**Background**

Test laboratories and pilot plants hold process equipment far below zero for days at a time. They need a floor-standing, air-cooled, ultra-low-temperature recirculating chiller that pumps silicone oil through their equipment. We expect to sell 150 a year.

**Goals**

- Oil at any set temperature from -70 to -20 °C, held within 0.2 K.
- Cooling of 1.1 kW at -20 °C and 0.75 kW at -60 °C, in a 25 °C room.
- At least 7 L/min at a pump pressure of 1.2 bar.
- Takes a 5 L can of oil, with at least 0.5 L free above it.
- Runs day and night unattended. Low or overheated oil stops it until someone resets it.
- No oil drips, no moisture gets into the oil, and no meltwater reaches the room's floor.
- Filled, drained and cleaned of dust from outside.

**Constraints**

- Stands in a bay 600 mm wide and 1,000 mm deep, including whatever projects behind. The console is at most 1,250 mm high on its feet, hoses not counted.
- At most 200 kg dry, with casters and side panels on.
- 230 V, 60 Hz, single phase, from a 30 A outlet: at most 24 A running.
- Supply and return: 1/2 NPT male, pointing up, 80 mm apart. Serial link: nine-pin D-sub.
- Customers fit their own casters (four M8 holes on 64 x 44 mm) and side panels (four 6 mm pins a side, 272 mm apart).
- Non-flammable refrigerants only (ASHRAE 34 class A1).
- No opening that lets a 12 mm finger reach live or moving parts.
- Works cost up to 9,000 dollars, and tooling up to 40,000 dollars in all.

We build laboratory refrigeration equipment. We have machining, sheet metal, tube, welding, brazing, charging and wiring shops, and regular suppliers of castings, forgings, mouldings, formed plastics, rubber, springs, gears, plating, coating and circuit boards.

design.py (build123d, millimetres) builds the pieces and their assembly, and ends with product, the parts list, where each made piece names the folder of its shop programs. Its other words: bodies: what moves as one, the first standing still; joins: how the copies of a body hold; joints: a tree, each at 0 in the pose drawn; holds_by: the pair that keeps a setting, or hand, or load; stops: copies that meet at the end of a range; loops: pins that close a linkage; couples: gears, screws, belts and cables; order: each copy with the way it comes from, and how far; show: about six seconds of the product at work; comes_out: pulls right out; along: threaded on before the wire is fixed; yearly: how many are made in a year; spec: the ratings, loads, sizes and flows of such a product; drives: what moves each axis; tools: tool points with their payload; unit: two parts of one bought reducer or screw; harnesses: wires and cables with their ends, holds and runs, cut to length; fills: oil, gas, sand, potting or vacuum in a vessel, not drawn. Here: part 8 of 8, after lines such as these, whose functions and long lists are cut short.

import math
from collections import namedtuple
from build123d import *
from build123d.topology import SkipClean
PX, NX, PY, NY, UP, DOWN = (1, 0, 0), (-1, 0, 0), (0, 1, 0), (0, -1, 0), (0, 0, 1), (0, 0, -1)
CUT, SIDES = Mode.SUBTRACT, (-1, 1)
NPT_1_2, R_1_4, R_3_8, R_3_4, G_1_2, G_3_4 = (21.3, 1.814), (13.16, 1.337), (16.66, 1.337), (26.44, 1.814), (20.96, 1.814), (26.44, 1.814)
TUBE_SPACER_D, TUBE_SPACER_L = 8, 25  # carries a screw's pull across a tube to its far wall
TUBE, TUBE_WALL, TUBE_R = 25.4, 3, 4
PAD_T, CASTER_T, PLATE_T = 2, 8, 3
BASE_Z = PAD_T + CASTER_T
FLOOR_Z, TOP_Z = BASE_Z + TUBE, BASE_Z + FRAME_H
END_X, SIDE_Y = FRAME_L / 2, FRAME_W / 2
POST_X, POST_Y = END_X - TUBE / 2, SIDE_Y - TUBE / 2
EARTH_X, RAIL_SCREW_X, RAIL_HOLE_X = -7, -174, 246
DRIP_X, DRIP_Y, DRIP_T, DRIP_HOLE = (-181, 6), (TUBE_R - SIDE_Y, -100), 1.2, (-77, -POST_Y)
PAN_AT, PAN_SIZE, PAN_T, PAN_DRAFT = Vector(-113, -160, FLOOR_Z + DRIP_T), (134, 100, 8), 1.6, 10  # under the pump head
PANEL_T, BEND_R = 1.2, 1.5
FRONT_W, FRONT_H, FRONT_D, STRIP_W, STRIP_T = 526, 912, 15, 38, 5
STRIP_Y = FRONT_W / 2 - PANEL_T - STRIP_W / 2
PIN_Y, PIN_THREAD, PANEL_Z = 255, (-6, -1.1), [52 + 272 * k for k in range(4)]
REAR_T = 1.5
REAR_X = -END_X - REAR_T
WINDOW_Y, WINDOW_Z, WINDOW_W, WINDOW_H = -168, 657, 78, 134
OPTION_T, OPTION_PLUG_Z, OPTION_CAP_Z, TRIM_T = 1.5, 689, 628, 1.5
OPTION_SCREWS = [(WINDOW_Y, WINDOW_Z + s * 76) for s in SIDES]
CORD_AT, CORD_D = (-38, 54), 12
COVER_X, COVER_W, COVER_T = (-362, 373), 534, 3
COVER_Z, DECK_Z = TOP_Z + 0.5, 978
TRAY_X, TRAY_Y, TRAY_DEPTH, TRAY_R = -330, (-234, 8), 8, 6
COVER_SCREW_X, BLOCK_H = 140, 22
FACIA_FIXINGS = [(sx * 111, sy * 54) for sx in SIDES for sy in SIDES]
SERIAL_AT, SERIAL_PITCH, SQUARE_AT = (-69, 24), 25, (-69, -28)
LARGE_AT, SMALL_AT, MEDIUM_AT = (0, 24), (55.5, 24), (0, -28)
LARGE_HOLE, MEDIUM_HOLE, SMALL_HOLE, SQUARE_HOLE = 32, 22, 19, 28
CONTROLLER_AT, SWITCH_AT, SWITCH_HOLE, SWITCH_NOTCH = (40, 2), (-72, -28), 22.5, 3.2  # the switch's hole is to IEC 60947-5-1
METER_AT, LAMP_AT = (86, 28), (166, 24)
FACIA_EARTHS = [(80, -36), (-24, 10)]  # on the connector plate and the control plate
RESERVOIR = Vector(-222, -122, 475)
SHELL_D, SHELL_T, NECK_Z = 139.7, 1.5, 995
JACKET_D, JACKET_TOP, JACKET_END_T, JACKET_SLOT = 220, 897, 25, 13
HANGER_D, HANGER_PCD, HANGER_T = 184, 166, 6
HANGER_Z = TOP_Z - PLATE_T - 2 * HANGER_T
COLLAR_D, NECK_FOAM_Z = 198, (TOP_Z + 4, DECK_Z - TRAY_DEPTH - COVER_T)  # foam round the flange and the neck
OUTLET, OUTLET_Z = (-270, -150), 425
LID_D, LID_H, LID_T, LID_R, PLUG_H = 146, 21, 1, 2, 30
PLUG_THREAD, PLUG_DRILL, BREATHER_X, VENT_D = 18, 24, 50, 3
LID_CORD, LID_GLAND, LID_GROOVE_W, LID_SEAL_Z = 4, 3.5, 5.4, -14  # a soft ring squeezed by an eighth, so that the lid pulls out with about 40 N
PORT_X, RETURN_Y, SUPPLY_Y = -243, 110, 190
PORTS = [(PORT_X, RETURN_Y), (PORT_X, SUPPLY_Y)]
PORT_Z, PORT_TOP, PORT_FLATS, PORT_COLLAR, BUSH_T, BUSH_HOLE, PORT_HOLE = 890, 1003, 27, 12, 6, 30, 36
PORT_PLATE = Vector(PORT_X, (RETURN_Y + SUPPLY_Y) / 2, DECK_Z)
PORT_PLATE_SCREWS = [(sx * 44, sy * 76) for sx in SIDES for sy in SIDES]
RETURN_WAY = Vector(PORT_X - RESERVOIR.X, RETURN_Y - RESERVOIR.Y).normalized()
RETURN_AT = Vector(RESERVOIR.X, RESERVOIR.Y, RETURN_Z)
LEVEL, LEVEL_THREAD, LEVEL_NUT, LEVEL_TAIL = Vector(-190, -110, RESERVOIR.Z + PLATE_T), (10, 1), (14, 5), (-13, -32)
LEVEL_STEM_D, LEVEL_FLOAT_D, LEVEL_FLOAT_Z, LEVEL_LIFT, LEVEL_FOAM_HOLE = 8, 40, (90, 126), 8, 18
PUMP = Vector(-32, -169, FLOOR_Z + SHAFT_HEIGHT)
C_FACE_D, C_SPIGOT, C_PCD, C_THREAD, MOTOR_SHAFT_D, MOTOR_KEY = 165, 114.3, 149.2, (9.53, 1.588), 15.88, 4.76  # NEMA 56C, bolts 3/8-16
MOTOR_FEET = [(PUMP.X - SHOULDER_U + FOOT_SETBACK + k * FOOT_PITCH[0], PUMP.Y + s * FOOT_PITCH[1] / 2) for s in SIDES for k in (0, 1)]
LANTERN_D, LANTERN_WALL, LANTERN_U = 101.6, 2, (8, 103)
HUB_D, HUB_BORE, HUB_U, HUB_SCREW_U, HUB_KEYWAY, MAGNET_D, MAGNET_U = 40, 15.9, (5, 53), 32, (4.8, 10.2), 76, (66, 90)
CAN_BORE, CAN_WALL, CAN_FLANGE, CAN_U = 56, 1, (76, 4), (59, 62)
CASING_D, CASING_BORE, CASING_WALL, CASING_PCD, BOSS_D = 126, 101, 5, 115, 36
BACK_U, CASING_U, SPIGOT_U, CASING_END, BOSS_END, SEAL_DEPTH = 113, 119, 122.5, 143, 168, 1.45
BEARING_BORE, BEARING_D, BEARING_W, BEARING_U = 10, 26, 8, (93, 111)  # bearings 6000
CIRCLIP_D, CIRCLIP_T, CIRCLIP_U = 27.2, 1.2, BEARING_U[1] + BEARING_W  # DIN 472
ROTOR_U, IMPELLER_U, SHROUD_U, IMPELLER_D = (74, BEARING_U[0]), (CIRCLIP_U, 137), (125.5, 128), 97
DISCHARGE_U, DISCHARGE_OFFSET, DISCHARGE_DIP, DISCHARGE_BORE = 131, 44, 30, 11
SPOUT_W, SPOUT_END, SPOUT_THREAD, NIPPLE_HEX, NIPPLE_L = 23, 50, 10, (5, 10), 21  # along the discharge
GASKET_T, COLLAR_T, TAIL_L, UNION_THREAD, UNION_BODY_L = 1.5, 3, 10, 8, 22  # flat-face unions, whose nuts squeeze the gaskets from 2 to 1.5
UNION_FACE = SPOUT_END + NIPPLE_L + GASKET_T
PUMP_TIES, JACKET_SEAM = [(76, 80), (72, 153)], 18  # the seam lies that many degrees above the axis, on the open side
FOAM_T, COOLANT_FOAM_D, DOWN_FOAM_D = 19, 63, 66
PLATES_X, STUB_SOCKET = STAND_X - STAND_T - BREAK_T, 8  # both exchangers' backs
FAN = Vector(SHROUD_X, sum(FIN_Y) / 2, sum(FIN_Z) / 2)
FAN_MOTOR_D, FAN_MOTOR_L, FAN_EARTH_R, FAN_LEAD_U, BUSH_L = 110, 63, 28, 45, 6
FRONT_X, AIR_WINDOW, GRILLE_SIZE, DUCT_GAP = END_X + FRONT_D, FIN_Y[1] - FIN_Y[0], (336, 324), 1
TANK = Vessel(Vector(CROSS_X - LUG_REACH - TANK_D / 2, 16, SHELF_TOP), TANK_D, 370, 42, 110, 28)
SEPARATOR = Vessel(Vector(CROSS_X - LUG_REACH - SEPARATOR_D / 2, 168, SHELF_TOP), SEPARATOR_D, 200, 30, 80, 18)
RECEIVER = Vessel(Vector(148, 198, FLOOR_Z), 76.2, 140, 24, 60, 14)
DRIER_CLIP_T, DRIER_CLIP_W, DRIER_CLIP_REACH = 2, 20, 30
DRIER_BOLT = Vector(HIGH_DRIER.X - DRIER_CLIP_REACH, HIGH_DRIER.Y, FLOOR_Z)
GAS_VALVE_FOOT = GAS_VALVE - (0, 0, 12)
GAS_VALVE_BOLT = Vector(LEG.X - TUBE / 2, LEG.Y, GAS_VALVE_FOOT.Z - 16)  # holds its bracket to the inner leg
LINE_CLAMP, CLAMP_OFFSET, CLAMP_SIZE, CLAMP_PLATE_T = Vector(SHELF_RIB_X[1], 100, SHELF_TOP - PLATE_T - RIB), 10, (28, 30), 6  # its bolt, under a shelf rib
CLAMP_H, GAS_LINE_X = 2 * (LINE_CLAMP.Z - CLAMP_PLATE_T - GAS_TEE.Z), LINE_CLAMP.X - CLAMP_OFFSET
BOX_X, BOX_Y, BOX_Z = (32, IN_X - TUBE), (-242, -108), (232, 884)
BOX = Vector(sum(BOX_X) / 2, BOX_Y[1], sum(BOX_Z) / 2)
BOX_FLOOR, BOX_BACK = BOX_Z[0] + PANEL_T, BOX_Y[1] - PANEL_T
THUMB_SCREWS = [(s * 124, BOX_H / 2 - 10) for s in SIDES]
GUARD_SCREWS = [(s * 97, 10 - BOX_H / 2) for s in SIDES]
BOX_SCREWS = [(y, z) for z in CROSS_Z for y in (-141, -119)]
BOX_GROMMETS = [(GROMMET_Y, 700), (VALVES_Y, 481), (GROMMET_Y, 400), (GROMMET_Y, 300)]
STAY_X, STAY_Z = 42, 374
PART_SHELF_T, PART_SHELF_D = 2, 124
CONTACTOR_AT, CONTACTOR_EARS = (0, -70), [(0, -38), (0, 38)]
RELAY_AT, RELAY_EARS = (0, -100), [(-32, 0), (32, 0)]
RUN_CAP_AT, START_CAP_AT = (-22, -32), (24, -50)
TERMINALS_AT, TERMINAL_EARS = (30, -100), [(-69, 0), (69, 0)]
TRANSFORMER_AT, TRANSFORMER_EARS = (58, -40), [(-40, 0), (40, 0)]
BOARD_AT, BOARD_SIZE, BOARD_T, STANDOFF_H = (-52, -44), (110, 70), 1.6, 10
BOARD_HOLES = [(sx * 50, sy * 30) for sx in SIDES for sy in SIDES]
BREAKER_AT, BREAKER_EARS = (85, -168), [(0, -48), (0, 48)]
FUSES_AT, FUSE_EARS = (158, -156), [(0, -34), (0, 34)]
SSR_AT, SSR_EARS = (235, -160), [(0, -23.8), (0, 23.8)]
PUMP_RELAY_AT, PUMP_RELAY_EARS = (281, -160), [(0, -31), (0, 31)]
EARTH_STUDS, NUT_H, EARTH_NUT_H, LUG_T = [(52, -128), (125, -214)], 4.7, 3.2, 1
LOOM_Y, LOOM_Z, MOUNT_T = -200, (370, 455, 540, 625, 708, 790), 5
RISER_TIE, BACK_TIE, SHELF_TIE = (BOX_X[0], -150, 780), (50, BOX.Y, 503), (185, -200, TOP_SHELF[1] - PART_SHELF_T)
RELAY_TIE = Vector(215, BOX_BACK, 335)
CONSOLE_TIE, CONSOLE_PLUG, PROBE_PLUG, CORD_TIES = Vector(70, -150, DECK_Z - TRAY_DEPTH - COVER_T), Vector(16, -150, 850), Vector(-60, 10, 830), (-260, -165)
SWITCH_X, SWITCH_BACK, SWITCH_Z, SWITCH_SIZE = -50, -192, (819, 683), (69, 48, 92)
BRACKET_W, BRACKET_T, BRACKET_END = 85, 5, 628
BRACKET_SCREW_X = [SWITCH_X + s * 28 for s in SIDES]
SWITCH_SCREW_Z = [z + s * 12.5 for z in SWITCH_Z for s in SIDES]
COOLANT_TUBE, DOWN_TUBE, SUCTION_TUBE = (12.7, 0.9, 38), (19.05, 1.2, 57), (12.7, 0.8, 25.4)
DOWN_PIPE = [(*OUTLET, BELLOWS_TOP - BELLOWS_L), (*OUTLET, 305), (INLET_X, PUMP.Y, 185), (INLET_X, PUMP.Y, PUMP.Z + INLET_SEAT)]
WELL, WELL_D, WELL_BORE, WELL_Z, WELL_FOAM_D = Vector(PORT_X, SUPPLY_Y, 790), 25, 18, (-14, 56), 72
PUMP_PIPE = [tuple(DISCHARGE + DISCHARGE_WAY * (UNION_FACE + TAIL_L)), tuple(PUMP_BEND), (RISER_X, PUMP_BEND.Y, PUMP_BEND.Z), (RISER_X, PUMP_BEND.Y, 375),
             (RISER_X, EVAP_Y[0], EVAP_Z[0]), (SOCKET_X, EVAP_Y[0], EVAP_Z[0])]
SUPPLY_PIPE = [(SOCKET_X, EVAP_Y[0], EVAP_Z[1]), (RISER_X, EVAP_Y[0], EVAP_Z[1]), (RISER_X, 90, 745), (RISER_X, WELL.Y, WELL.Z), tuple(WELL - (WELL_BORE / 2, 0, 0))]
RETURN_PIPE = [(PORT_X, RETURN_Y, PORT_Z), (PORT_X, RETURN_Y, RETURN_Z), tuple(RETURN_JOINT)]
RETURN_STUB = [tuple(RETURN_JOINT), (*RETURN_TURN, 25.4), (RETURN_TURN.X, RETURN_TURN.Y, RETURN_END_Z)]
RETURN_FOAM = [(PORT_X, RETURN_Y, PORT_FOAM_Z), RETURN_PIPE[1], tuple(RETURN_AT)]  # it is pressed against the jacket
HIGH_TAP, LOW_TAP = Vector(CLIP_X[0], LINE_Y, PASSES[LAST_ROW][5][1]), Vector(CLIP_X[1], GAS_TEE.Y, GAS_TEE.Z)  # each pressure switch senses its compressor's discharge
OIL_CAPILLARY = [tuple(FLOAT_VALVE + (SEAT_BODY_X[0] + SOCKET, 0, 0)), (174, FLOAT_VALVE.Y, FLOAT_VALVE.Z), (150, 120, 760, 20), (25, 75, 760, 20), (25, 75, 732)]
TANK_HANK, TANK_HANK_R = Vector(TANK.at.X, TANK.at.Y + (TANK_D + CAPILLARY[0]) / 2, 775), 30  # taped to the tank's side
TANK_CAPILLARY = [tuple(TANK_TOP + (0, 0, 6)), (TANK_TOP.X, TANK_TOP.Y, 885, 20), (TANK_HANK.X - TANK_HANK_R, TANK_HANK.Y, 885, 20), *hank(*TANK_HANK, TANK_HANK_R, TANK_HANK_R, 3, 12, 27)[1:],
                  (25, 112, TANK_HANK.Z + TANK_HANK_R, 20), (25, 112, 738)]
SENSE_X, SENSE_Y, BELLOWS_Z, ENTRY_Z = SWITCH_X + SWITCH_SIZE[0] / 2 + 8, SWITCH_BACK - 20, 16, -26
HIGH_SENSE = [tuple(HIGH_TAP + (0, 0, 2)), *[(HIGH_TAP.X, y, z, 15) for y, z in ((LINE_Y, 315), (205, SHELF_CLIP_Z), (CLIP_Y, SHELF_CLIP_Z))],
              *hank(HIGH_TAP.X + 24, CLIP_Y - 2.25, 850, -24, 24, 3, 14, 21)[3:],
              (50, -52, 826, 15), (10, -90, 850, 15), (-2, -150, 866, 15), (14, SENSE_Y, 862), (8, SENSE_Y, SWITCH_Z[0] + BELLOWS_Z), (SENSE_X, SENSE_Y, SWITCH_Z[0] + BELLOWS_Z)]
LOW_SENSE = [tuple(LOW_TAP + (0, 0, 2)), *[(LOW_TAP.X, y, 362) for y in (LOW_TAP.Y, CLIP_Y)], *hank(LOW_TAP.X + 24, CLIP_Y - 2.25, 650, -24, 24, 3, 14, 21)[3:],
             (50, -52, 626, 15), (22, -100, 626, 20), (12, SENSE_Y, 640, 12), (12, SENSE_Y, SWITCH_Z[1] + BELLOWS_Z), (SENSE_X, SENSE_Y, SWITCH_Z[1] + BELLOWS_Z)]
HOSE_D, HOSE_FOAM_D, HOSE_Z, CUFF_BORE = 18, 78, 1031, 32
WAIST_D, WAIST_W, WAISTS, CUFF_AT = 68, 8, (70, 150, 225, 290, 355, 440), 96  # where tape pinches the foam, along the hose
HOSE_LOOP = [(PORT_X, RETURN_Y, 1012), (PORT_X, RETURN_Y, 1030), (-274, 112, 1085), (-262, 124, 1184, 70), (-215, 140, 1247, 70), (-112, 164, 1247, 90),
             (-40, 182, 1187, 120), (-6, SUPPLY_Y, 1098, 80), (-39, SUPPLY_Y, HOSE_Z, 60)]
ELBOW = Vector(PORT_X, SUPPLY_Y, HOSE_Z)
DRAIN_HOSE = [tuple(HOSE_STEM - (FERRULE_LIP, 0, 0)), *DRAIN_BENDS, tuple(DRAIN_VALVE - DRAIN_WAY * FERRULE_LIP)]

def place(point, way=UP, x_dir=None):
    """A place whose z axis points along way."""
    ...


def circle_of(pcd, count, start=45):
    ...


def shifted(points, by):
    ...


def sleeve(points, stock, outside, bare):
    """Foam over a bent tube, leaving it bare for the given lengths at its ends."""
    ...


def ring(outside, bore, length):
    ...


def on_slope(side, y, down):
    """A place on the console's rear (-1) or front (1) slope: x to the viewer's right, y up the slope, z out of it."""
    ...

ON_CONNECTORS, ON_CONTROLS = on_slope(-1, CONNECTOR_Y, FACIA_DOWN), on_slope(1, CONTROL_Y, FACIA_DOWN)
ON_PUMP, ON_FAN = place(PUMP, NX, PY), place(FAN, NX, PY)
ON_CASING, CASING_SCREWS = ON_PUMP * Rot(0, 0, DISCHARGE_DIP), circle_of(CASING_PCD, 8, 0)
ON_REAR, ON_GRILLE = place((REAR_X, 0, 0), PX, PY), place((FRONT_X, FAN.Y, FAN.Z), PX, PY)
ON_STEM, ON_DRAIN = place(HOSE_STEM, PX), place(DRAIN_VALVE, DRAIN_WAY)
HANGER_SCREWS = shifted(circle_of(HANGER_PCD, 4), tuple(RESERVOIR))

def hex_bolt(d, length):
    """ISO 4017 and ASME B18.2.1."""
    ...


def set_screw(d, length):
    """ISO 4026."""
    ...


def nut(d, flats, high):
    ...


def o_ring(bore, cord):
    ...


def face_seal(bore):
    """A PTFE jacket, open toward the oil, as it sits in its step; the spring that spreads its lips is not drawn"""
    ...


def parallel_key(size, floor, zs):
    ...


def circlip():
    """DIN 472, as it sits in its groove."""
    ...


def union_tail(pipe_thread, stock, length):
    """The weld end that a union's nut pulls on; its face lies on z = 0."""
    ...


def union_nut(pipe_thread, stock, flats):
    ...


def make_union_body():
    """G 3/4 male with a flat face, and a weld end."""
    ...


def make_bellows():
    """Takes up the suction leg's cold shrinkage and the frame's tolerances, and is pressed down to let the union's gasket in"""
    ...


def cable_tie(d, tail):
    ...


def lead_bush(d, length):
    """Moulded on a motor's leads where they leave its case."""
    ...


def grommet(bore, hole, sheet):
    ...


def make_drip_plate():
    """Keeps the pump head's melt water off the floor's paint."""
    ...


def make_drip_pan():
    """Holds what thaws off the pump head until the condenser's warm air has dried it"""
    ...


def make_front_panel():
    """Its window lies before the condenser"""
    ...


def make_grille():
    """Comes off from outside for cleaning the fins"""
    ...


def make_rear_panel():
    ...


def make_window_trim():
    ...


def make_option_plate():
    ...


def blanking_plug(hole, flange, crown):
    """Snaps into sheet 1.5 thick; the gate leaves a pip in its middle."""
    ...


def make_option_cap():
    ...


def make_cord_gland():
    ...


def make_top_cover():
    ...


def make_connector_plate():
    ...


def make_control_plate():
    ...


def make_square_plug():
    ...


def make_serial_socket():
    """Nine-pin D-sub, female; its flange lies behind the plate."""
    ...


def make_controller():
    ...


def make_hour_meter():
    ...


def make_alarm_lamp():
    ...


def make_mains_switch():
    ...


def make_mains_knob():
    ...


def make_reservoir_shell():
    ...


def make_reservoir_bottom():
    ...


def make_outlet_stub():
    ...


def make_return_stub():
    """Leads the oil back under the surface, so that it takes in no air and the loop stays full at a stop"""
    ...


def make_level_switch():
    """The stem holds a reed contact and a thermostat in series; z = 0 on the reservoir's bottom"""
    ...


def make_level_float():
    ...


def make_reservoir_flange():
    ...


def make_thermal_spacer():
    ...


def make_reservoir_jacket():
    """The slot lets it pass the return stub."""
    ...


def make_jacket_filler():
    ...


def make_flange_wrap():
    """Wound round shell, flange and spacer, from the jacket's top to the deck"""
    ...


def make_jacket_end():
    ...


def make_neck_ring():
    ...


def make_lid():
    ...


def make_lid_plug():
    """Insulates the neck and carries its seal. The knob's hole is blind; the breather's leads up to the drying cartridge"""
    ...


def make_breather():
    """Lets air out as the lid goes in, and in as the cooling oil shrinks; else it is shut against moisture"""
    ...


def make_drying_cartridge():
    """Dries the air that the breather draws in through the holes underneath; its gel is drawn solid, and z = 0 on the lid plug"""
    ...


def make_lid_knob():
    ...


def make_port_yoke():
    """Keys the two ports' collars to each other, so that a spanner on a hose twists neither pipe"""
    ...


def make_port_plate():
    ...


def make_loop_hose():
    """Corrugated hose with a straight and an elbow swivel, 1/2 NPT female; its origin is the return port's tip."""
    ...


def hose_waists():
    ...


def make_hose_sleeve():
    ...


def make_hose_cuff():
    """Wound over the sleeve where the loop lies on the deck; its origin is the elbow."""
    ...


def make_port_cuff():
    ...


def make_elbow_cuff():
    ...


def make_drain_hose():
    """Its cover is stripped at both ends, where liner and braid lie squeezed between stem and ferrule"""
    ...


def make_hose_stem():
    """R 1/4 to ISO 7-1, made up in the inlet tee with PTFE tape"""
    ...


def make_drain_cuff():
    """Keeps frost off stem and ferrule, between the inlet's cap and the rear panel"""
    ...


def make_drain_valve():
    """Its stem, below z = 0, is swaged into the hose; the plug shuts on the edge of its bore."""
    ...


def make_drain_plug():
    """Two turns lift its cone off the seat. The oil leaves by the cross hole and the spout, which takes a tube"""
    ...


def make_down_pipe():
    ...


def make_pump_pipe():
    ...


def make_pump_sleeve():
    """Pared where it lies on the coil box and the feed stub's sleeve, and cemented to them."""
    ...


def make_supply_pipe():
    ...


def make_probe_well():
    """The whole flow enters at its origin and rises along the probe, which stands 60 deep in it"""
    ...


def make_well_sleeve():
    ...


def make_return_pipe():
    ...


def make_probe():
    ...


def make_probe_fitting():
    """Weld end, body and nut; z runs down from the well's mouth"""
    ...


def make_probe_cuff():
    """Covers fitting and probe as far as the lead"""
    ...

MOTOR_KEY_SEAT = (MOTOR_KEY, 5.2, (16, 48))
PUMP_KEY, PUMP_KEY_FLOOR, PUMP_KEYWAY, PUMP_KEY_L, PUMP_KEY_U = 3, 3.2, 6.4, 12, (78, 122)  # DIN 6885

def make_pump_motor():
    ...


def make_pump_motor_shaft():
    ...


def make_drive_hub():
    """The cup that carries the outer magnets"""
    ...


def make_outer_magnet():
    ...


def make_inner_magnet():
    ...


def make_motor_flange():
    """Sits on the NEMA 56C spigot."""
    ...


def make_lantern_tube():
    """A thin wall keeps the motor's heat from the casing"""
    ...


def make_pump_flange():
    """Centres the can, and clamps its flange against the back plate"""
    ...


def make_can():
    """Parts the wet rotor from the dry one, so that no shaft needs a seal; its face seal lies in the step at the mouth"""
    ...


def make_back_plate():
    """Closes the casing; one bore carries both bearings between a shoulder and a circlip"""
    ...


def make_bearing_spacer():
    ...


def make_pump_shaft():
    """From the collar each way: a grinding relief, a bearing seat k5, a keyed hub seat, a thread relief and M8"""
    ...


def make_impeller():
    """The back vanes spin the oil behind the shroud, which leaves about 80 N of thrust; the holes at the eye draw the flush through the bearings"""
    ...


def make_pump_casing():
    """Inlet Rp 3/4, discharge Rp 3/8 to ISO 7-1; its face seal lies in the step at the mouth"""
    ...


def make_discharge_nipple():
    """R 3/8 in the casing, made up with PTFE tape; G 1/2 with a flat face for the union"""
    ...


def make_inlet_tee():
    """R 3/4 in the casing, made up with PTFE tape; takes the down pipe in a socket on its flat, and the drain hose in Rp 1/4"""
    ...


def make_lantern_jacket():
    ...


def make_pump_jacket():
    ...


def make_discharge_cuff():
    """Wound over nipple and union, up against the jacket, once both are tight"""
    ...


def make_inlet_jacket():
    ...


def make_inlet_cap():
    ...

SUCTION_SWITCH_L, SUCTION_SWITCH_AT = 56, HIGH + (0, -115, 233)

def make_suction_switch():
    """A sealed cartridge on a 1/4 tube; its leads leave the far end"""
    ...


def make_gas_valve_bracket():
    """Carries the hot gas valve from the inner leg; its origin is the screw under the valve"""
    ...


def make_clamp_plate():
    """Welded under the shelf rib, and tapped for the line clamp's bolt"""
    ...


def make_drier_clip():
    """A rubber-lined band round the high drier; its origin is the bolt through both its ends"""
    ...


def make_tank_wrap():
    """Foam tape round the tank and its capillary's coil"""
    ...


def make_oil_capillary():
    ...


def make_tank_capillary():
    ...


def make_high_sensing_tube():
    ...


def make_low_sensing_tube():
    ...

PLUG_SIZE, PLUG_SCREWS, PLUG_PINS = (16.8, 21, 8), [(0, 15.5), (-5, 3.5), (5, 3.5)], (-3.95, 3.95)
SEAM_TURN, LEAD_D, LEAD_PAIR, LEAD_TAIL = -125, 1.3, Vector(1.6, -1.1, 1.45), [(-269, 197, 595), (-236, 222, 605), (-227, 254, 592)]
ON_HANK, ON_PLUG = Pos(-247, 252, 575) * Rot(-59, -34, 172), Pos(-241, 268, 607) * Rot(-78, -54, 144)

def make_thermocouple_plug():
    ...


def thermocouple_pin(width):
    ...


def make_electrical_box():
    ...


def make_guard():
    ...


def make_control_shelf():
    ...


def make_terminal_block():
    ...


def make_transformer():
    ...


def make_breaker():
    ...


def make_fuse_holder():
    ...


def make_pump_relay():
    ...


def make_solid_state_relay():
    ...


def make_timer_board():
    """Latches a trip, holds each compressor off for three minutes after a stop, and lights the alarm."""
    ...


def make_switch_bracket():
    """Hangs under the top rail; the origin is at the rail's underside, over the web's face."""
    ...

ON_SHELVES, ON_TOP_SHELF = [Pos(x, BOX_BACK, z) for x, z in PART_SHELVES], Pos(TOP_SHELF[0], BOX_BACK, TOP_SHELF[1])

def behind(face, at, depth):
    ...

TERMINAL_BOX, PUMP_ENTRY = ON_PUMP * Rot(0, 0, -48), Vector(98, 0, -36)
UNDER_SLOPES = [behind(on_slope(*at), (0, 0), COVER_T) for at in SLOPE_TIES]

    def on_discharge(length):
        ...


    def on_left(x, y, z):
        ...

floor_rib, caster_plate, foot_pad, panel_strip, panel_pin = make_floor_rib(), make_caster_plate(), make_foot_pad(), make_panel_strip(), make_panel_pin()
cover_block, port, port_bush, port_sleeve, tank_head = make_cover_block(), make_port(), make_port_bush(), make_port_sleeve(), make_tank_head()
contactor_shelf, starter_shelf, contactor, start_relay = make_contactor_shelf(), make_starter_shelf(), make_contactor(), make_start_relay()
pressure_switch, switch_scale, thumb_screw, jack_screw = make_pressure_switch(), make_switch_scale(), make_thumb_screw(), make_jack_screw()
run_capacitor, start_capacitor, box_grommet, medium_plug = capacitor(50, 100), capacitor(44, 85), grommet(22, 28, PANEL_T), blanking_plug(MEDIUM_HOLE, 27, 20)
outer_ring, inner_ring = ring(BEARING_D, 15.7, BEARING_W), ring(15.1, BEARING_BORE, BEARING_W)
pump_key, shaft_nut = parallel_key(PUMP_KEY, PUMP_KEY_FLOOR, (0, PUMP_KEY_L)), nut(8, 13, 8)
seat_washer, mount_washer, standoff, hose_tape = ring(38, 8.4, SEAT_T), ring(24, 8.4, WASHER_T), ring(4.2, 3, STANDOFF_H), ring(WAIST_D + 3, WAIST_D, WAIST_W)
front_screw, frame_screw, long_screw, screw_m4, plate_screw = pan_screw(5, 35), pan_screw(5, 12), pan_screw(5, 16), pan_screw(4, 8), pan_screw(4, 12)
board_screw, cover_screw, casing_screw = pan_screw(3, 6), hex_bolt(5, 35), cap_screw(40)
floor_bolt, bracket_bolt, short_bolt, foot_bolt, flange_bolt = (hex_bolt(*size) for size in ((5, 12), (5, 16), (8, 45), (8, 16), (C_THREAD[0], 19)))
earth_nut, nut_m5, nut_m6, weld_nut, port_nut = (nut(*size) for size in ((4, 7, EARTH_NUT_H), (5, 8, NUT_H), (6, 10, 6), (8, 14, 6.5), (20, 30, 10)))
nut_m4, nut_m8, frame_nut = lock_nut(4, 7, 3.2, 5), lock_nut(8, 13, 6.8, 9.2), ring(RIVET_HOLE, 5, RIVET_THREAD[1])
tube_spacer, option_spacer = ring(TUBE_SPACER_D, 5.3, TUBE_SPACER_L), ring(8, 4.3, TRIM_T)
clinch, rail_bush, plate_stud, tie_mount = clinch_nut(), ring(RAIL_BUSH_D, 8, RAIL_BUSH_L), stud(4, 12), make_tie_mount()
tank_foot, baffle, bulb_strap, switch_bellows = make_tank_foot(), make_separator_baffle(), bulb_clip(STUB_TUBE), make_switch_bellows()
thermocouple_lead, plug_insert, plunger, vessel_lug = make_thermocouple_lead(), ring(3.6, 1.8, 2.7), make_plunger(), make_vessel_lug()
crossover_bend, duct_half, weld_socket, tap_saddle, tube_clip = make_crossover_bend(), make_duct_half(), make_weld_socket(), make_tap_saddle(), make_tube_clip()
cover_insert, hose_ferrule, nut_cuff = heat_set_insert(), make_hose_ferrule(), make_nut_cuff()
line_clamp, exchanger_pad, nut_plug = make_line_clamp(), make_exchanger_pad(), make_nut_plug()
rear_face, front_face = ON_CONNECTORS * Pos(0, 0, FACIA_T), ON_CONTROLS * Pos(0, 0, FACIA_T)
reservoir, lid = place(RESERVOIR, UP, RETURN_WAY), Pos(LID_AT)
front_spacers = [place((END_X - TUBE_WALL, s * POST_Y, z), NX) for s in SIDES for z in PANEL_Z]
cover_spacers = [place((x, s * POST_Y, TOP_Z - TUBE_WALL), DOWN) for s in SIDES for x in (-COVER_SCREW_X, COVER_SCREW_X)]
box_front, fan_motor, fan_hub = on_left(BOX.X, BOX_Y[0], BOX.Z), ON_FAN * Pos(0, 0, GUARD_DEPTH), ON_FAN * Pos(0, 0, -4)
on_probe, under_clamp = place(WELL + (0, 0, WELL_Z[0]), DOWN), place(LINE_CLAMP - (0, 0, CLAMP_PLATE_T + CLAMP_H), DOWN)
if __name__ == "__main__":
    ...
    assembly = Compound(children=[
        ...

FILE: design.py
        ON_PLUG * make_thermocouple_plug(),  # Thermocouple plug-1
        ON_PLUG * Pos(PLUG_PINS[0], PLUG_SIZE[1]) * thermocouple_pin(2.4),  # Copper pin-1
        ON_PLUG * Pos(PLUG_PINS[1], PLUG_SIZE[1]) * thermocouple_pin(3),  # Constantan pin-1
        *[ON_PLUG * Pos(x, y, PLUG_SIZE[2] / 2 - 3) * plug_insert for x, y in PLUG_SCREWS],  # Plug insert
        ON_HANK * Pos(LEAD_PAIR) * thermocouple_lead,  # Thermocouple lead-1
        ON_HANK * thermocouple_lead,  # Copper lead-1
        Pos(OIL_CAPILLARY[0]) * make_oil_capillary(),  # Oil capillary-1
        Pos(TANK_CAPILLARY[0]) * make_tank_capillary(),  # Tank capillary-1
        Pos(TANK.at.X, TANK.at.Y, TANK_HANK.Z - 14) * make_tank_wrap(),  # Tank wrap-1

        Pos(RESERVOIR) * make_reservoir_bottom(),  # Reservoir bottom-1
        reservoir * Pos(0, 0, PLATE_T) * make_reservoir_shell(),  # Reservoir shell-1
        Pos(*OUTLET, OUTLET_Z) * make_outlet_stub(),  # Outlet stub-1
        Pos(RETURN_STUB[0]) * make_return_stub(),  # Return stub-1
        Pos(LEVEL) * make_level_switch(),  # Level switch-1
        Pos(LEVEL) * make_level_float(),  # Level float-1
        Pos(LEVEL) * ring(17, LEVEL_THREAD[0], GASKET_T),  # Level gasket-1
        place(LEVEL - (0, 0, PLATE_T), DOWN) * nut(LEVEL_THREAD[0], *LEVEL_NUT),  # Level nut-1
        place(LEVEL + (0, 0, LEVEL_TAIL[0]), DOWN) * ring(LEVEL_FOAM_HOLE, 6, PLATE_T + JACKET_END_T + LEVEL_TAIL[0]),  # Level cuff-1
        Pos(RESERVOIR.X, RESERVOIR.Y, HANGER_Z) * make_reservoir_flange(),  # Reservoir flange-1
        Pos(RESERVOIR.X, RESERVOIR.Y, HANGER_Z + HANGER_T) * make_thermal_spacer(),  # Thermal spacer-1
        *[Pos(x, y, TOP_Z) * long_screw for x, y in HANGER_SCREWS],  # Hanger screw
        reservoir * make_reservoir_jacket(),  # Reservoir jacket-1
        Pos(RESERVOIR.X, RESERVOIR.Y, JACKET_TOP) * make_flange_wrap(),  # Flange wrap-1
        Pos(RESERVOIR.X, RESERVOIR.Y, NECK_FOAM_Z[0]) * ring(COLLAR_D, SHELL_D, NECK_FOAM_Z[1] - NECK_FOAM_Z[0]),  # Neck sleeve-1
        place(RETURN_AT, UP, RETURN_WAY) * make_jacket_filler(),  # Jacket filler-1
        Pos(RESERVOIR - (0, 0, JACKET_END_T)) * make_jacket_end(),  # Jacket end-1
        *[Pos(x, y, PORT_Z) * port for x, y in PORTS],  # Port
        *[place((x, y, z), way) * port_bush for z, way in ((TOP_Z, UP), (TOP_Z - PLATE_T, DOWN)) for x, y in PORTS],  # Port bush
        *[place((x, y, TOP_Z - PLATE_T - BUSH_T), DOWN) * port_nut for x, y in PORTS],  # Port nut
        *[place((x, y, TOP_Z - PLATE_T), DOWN) * nut_cuff for x, y in PORTS],  # Nut cuff
        Pos(PORT_PLATE.X, PORT_PLATE.Y, TOP_Z + BUSH_T) * make_port_yoke(),  # Port yoke-1
        *[place((x, y, DECK_Z - COVER_T), DOWN) * port_sleeve for x, y in PORTS],  # Port sleeve

        ON_PUMP * make_pump_motor(),  # Pump motor-1
        ON_PUMP * make_pump_motor_shaft(),  # Pump motor shaft-1
        TERMINAL_BOX * place(PUMP_ENTRY, PX) * lead_bush(18, BUSH_L),  # Pump lead bush-1
        *[Pos(x, y, FLOOR_Z + PLATE_T) * foot_bolt for x, y in MOTOR_FEET],  # Foot bolt
        *[place(vessel.at - (0, 0, PLATE_T), DOWN) * foot_bolt for vessel in (TANK, SEPARATOR, RECEIVER)],  # Foot bolt
        ON_PUMP * parallel_key(*MOTOR_KEY_SEAT),  # Motor key-1
        ON_PUMP * make_drive_hub(),  # Drive hub-1
        ON_PUMP * place((0, -sum(MOTOR_KEY_SEAT[:2]) - 10, HUB_SCREW_U), NY) * set_screw(6, 10),  # Hub screw-1
        ON_PUMP * make_outer_magnet(),  # Outer magnet-1
        ON_PUMP * make_motor_flange(),  # Motor flange-1
        *[ON_PUMP * Pos(x, y, LANTERN_U[0]) * flange_bolt for x, y in circle_of(C_PCD, 4)],  # Flange bolt
        ON_PUMP * Pos(0, 0, LANTERN_U[0]) * make_lantern_tube(),  # Lantern tube-1
        ON_PUMP * make_pump_flange(),  # Pump flange-1
        ON_PUMP * make_can(),  # Can-1
        ON_PUMP * Pos(0, 0, BACK_U - SEAL_DEPTH) * face_seal(CAN_BORE),  # Can seal-1
        ON_PUMP * make_back_plate(),  # Back plate-1
        *[ON_PUMP * Pos(0, 0, u) * outer_ring for u in BEARING_U],  # Bearing outer ring
        *[ON_PUMP * Pos(0, 0, u) * inner_ring for u in BEARING_U],  # Bearing inner ring
        ON_PUMP * Pos(0, 0, BEARING_U[0] + BEARING_W) * make_bearing_spacer(),  # Bearing spacer-1
        ON_PUMP * Pos(0, 0, CIRCLIP_U) * circlip(),  # Circlip-1
        ON_PUMP * make_pump_shaft(),  # Pump shaft-1
        *[ON_PUMP * Pos(0, 0, u) * pump_key for u in PUMP_KEY_U],  # Pump key
        ON_PUMP * make_inner_magnet(),  # Inner magnet-1
        ON_PUMP * make_impeller(),  # Impeller-1
        *[ON_PUMP * place((0, 0, u), way) * shaft_nut for u, way in ((ROTOR_U[0], DOWN), (IMPELLER_U[1], UP))],  # Shaft nut
        ON_PUMP * Pos(0, 0, CASING_U) * face_seal(CASING_BORE),  # Casing seal-1
        ON_CASING * make_pump_casing(),  # Pump casing-1
        *[ON_PUMP * Pos(x, y, CASING_END) * casing_screw for x, y in CASING_SCREWS],  # Casing screw
        on_discharge(SPOUT_END) * make_discharge_nipple(),  # Discharge nipple-1
        on_discharge(SPOUT_END + NIPPLE_L) * ring(18.5, DISCHARGE_BORE, GASKET_T),  # Discharge gasket-1
        on_discharge(UNION_FACE) * union_tail(G_1_2, COOLANT_TUBE, TAIL_L),  # Union tail-1
        on_discharge(UNION_FACE) * union_nut(G_1_2, COOLANT_TUBE, 24),  # Discharge nut-1
        ON_CASING * make_discharge_cuff(),  # Discharge cuff-1
        ON_PUMP * make_inlet_tee(),  # Inlet tee-1
        ON_CASING * make_lantern_jacket(),  # Lantern jacket-1
        ON_CASING * make_pump_jacket(),  # Pump jacket-1
        ON_PUMP * Pos(0, 0, PUMP_TIES[0][1]) * Rot(0, 0, 20) * cable_tie(2 * PUMP_TIES[0][0], 1),  # Large pump tie-1
        ON_PUMP * Pos(0, 0, PUMP_TIES[1][1]) * Rot(0, 0, 20) * cable_tie(2 * PUMP_TIES[1][0], 1),  # Small pump tie-1
        ON_PUMP * make_inlet_jacket(),  # Inlet jacket-1
        ON_PUMP * make_inlet_cap(),  # Inlet cap-1

        Pos(*OUTLET, OUTLET_Z) * union_nut(G_3_4, DOWN_TUBE, 30),  # Inlet nut-1
        Pos(*OUTLET, OUTLET_Z - GASKET_T) * ring(24, 17, GASKET_T),  # Inlet gasket-1
        place((*OUTLET, OUTLET_Z - GASKET_T), DOWN) * make_union_body(),  # Union body-1
        Pos(DOWN_PIPE[0]) * ring(DOWN_FOAM_D, 34, RESERVOIR.Z - JACKET_END_T - DOWN_PIPE[0][2]),  # Inlet cuff-1
        Pos(DOWN_PIPE[0]) * make_bellows(),  # Bellows-1
        Pos(DOWN_PIPE[0]) * make_down_pipe(),  # Down pipe-1
        Pos(DOWN_PIPE[0]) * sleeve(DOWN_PIPE, DOWN_TUBE, DOWN_FOAM_D, (0, 25)),  # Down sleeve-1
        Pos(PUMP_PIPE[0]) * make_pump_pipe(),  # Pump pipe-1
        Pos(PUMP_PIPE[0]) * make_pump_sleeve(),  # Pump sleeve-1
        Pos(SUPPLY_PIPE[0]) * make_supply_pipe(),  # Supply pipe-1
        Pos(SUPPLY_PIPE[0]) * sleeve(SUPPLY_PIPE, COOLANT_TUBE, COOLANT_FOAM_D, (STUB_SOCKET, (WELL_FOAM_D - WELL_BORE) / 2 - 4)),  # Supply sleeve-1
        Pos(WELL) * make_probe_well(),  # Probe well-1
        Pos(WELL) * make_well_sleeve(),  # Well sleeve-1
        on_probe * make_probe_fitting(),  # Probe fitting-1
        on_probe * make_probe(),  # Probe-1
        on_probe * make_probe_cuff(),  # Probe cuff-1
        Pos(RETURN_PIPE[0]) * make_return_pipe(),  # Return pipe-1
        Pos(RETURN_FOAM[0]) * sleeve(RETURN_FOAM, COOLANT_TUBE, COOLANT_FOAM_D, (0, JACKET_D / 2 - 5)),  # Return sleeve-1
        Pos(DRAIN_HOSE[0]) * make_drain_hose(),  # Drain hose-1
        *[at * hose_ferrule for at in (ON_STEM, ON_DRAIN)],  # Hose ferrule
        ON_STEM * make_hose_stem(),  # Hose stem-1
        ON_STEM * make_drain_cuff(),  # Drain cuff-1
        ON_DRAIN * make_drain_valve(),  # Drain valve-1
        ON_DRAIN * make_drain_plug(),  # Drain plug-1

        on_left(*BOX) * make_electrical_box(),  # Electrical box-1
        *[place((BOX_X[1] - PANEL_T, y, z), NX) * frame_screw for y, z in BOX_SCREWS],  # Frame screw
        on_left(STAY_X + 2, BOX_BACK, STAY_Z) * frame_screw,  # Frame screw
        Pos(0, 0, FLOOR_Z) * make_drip_plate(),  # Drip plate-1
        place(PAN_AT + (0, 0, PAN_SIZE[2]), DOWN, PX) * make_drip_pan(),  # Drip pan-1
        *[Pos(x, -POST_Y, FLOOR_Z + DRIP_T) * frame_screw for x in (EARTH_X, RAIL_SCREW_X)],  # Frame screw
        *[place((BOX_X[0], y, z), PX) * box_grommet for y, z in BOX_GROMMETS],  # Box grommet
        *[shelf * contactor_shelf for shelf in ON_SHELVES[:2]],  # Contactor shelf
        *[shelf * Pos(*CONTACTOR_AT) * contactor for shelf in ON_SHELVES[:2]],  # Contactor
        *[shelf * starter_shelf for shelf in ON_SHELVES[2:]],  # Starter shelf
        *[shelf * Pos(*RELAY_AT) * start_relay for shelf in ON_SHELVES[2:]],  # Start relay
        *[shelf * Pos(*RUN_CAP_AT) * run_capacitor for shelf in ON_SHELVES[2:]],  # Run capacitor
        *[shelf * Pos(*START_CAP_AT) * start_capacitor for shelf in ON_SHELVES[2:]],  # Start capacitor
        *[shelf * place((x, y, -PART_SHELF_T), DOWN) * nut_m8 for shelf in ON_SHELVES[2:] for x, y in (RUN_CAP_AT, START_CAP_AT)],  # Nut M8
        ON_TOP_SHELF * make_control_shelf(),  # Control shelf-1
        ON_TOP_SHELF * Pos(*TERMINALS_AT) * make_terminal_block(),  # Terminal block-1
        ON_TOP_SHELF * Pos(*TRANSFORMER_AT) * make_transformer(),  # Transformer-1
        *[ON_TOP_SHELF * Pos(x, y, -PART_SHELF_T) * standoff for x, y in shifted(BOARD_HOLES, BOARD_AT)],  # Standoff
        ON_TOP_SHELF * Pos(*BOARD_AT, STANDOFF_H - PART_SHELF_T) * make_timer_board(),  # Timer board-1
        *[ON_TOP_SHELF * Pos(x, y, STANDOFF_H - PART_SHELF_T + BOARD_T) * board_screw for x, y in shifted(BOARD_HOLES, BOARD_AT)],  # Board screw
        Pos(*BREAKER_AT, BOX_FLOOR) * make_breaker(),  # Breaker-1
        Pos(*FUSES_AT, BOX_FLOOR) * make_fuse_holder(),  # Fuse holder-1
        Pos(*SSR_AT, BOX_FLOOR) * make_solid_state_relay(),  # Solid state relay-1
        Pos(*PUMP_RELAY_AT, BOX_FLOOR) * make_pump_relay(),  # Pump relay-1
        *[place((x, y, BOX_Z[0]), DOWN) * long_screw for x, y in EARTH_STUDS],  # Earth screw
        *[Pos(x, y, BOX_FLOOR + k * (NUT_H + lugs * LUG_T)) * nut_m5 for k in (0, 1) for (x, y), lugs in zip(EARTH_STUDS, (1, 4))],  # Nut M5
        *[place((BOX_X[0] + PANEL_T, LOOM_Y, z), PX, UP) * tie_mount for z in LOOM_Z],  # Tie mount
        *[at * tie_mount for at in (place(RISER_TIE, NX, UP), place(CONSOLE_TIE, DOWN, PX), UNDER_SLOPES[0])],  # Tie mount
        *[Pos(x, CORD_AT[0], FLOOR_Z) * tie_mount for x in CORD_TIES],  # Tie mount
        *[at * tie_mount for at in (*UNDER_SLOPES[1:], place(BACK_TIE, PY, UP), place(SHELF_TIE, DOWN, PX), place(RELAY_TIE, NY, PX))],  # Tie mount
        box_front * make_guard(),  # Guard-1
        *[box_front * place((x, y, -PANEL_T), DOWN) * clinch for x, y in THUMB_SCREWS + GUARD_SCREWS],  # Clinch nut
        *[box_front * Pos(x, y, PANEL_T) * thumb_screw for x, y in THUMB_SCREWS],  # Thumb screw
        Pos(SWITCH_X, SWITCH_BACK, TOP_Z - TUBE) * make_switch_bracket(),  # Switch bracket-1
        *[Pos(SWITCH_X, SWITCH_BACK, z) * pressure_switch for z in SWITCH_Z],  # Pressure switch
        *[Pos(SWITCH_X, SWITCH_BACK, z) * switch_scale for z in SWITCH_Z],  # Switch scale
        *[place((SWITCH_X + SWITCH_SIZE[0] / 2, SENSE_Y, z + BELLOWS_Z), PX) * switch_bellows for z in SWITCH_Z],  # Switch bellows
        *[place((SWITCH_X, SWITCH_BACK + BRACKET_T, z), PY) * plate_screw for z in SWITCH_SCREW_Z],  # Switch screw
        *[place((x, -POST_Y, TOP_Z - TUBE - BRACKET_T), DOWN) * bracket_bolt for x in BRACKET_SCREW_X],  # Bracket bolt
        *[box_front * Pos(x, y, PANEL_T) * screw_m4 for x, y in GUARD_SCREWS],  # Screw M4
        Pos(GAS_VALVE_FOOT) * make_gas_valve_bracket(),  # Gas valve bracket-1
        place(GAS_VALVE_FOOT - (0, 0, PLATE_T), DOWN) * screw_m4,  # Screw M4

        place(GAS_VALVE_BOLT - (PLATE_T, 0, 0), NX) * floor_bolt,  # Floor bolt
        Pos(DRIER_BOLT) * make_drier_clip(),  # Drier clip-1
        Pos(DRIER_BOLT + (0, 0, DRIER_CLIP_T)) * floor_bolt,  # Floor bolt
        Pos(LINE_CLAMP) * make_clamp_plate(),  # Clamp plate-1
        *[place(LINE_CLAMP - (0, 0, CLAMP_PLATE_T + drop), way, PX) * line_clamp for drop, way in ((0, DOWN), (CLAMP_H, UP))],  # Line clamp
        under_clamp * ring(15, 5.3, 1),  # Clamp washer-1
        under_clamp * Pos(0, 0, 1) * hex_bolt(5, 25),  # Clamp bolt-1
        place(SUCTION_SWITCH_AT, NY) * make_suction_switch(),  # Suction switch-1
        *[Pos(at) * tap_saddle for at in (HIGH_TAP, LOW_TAP)],  # Tap saddle
        Pos(HIGH_SENSE[0]) * make_high_sensing_tube(),  # High sensing tube-1
        Pos(LOW_SENSE[0]) * make_low_sensing_tube(),  # Low sensing tube-1

        place((FRONT_X, 0, BASE_Z + FRONT_H / 2), NX, NY) * make_front_panel(),  # Front panel-1
        *[place((FRONT_X - PANEL_T, FAN.Y, FAN.Z), NX, (0, s, 0)) * duct_half for s in SIDES],  # Duct half
        ON_GRILLE * make_grille(),  # Grille-1
        *[place((END_X, s * STRIP_Y, sum(PANEL_Z) / 4), PX, (0, s, 0)) * panel_strip for s in SIDES],  # Panel strip
        *[place((END_X, s * PIN_Y, z), NX) * panel_pin for s in SIDES for z in PANEL_Z],  # Panel pin
        *[at * Pos(0, 0, TUBE_SPACER_L) * front_screw for at in front_spacers],  # Front screw
        ON_REAR * make_rear_panel(),  # Rear panel-1
        *[place((REAR_X, s * POST_Y, z), NX) * frame_screw for s in SIDES for z in PANEL_Z],  # Frame screw
        ON_REAR * Pos(WINDOW_Y, WINDOW_Z) * make_window_trim(),  # Window trim-1
        ON_REAR * Pos(WINDOW_Y, WINDOW_Z, -TRIM_T - OPTION_T) * make_option_plate(),  # Option plate-1
        *[place((REAR_X, y, z), NX) * option_spacer for y, z in OPTION_SCREWS],  # Option spacer
        ON_REAR * Pos(WINDOW_Y, OPTION_CAP_Z, -TRIM_T) * make_option_cap(),  # Option cap-1
        ON_REAR * Pos(WINDOW_Y, OPTION_PLUG_Z, -TRIM_T) * medium_plug,  # Medium plug-2
        place((REAR_X, *CORD_AT), NX) * make_cord_gland(),  # Cord gland-1
        ON_REAR * Pos(*CORD_AT, REAR_T) * nut(25, 32, 6),  # Gland nut-1
        ON_REAR * Pos(PUMP.Y, PUMP.Z) * grommet(16, 22, REAR_T),  # Drain grommet-1

        Pos(0, 0, DECK_Z) * make_top_cover(),  # Top cover-1
        *[place((x, s * POST_Y, TOP_Z), UP, (s, 0, 0)) * cover_block for s in SIDES for x in (-COVER_SCREW_X, COVER_SCREW_X)],  # Cover block
        *[place((x, s * POST_Y, TOP_Z), DOWN) * cover_insert for s in SIDES for x in (-COVER_SCREW_X, COVER_SCREW_X)],  # Cover insert
        *[at * Pos(0, 0, TUBE_SPACER_L) * cover_screw for at in cover_spacers],  # Cover screw
        ON_CONNECTORS * make_connector_plate(),  # Connector plate-1
        *[rear_face * place(at, DOWN) * plate_stud for at in FACIA_FIXINGS],  # Plate stud
        *[facia * place((x, y, -COVER_T), DOWN) * nut_m4 for facia in (ON_CONNECTORS, ON_CONTROLS) for x, y in FACIA_FIXINGS],  # Nut M4
        *[face * place(at, DOWN) * plate_stud for face, at in zip((rear_face, front_face), FACIA_EARTHS)],  # Earth stud
        *[behind(facia, at, depth) * earth_nut for facia, at, lugs in zip((ON_CONNECTORS, ON_CONTROLS), FACIA_EARTHS, (1, 2)) for depth in (0, EARTH_NUT_H + lugs * LUG_T)],  # Earth nut
        ON_CONNECTORS * Pos(*SERIAL_AT) * make_serial_socket(),  # Serial socket-1
        *[rear_face * Pos(x, y) * jack_screw for x, y in shifted(circle_of(SERIAL_PITCH, 2, 0), SERIAL_AT)],  # Jack screw
        rear_face * Pos(*LARGE_AT) * blanking_plug(LARGE_HOLE, 37, 27.5),  # Large plug-1
        rear_face * Pos(*MEDIUM_AT) * medium_plug,  # Medium plug-1
        rear_face * Pos(*SMALL_AT) * blanking_plug(SMALL_HOLE, 23.5, 14),  # Small plug-1
        rear_face * Pos(*SQUARE_AT) * make_square_plug(),  # Square plug-1
        ON_CONTROLS * make_control_plate(),  # Control plate-1
        *[front_face * place(at, DOWN) * plate_stud for at in FACIA_FIXINGS],  # Control stud
        front_face * Pos(*CONTROLLER_AT) * make_controller(),  # Controller-1
        front_face * Pos(*SWITCH_AT) * make_mains_switch(),  # Mains switch-1
        front_face * Pos(*SWITCH_AT) * make_mains_knob(),  # Mains knob-1
        behind(ON_CONTROLS, SWITCH_AT, 0) * nut(22, 27, 6),  # Switch nut-1
        on_slope(1, *METER_AT) * make_hour_meter(),  # Hour meter-1
        on_slope(1, *LAMP_AT) * make_alarm_lamp(),  # Alarm lamp-1
        Pos(PORT_PLATE) * make_port_plate(),  # Port plate-1
        *[Pos(PORT_PLATE + (x, y, PLATE_T)) * plate_screw for x, y in PORT_PLATE_SCREWS],  # Plate screw
        *[place(PORT_PLATE + (x, y, -COVER_T), DOWN) * nut_m4 for x, y in PORT_PLATE_SCREWS],  # Nut M4
        Pos(RESERVOIR.X, RESERVOIR.Y, DECK_Z - TRAY_DEPTH) * make_neck_ring(),  # Neck ring-1
        lid * make_lid(),  # Lid-1
        lid * make_lid_plug(),  # Lid plug-1
        lid * Pos(0, 0, LID_SEAL_Z) * o_ring(129.5, LID_CORD),  # Lid seal-1
        lid * Pos(0, 0, LID_T) * make_lid_knob(),  # Lid knob-1
        lid * place((BREATHER_X, 0, -PLUG_H), DOWN) * make_breather(),  # Breather-1
        lid * Pos(BREATHER_X, 0, 0) * make_drying_cartridge(),  # Drying cartridge-1
        Pos(PORT_X, RETURN_Y, PORT_TOP) * make_loop_hose(),  # Loop hose-1
        Pos(HOSE_LOOP[0]) * make_hose_sleeve(),  # Hose sleeve-1
        Pos(PORT_X, RETURN_Y, DECK_Z + PLATE_T) * make_port_cuff(),  # Port cuff-1
        Pos(PORT_X, SUPPLY_Y, DECK_Z + PLATE_T) * make_elbow_cuff(),  # Elbow cuff-1
        Pos(ELBOW) * make_hose_cuff(),  # Hose cuff-1
        *[Pos(HOSE_LOOP[0]) * waist * Pos(0, 0, -WAIST_W / 2) * hose_tape for waist in hose_waists()],  # Hose tape
        place(ELBOW + (76, 0, 0), NX, UP) * cable_tie(HOSE_FOAM_D, 35),  # Hose tie-1
        place(ELBOW + (41, 0, 0), NX, UP) * cable_tie(HOSE_FOAM_D, 90),  # Long hose tie-1
    ])
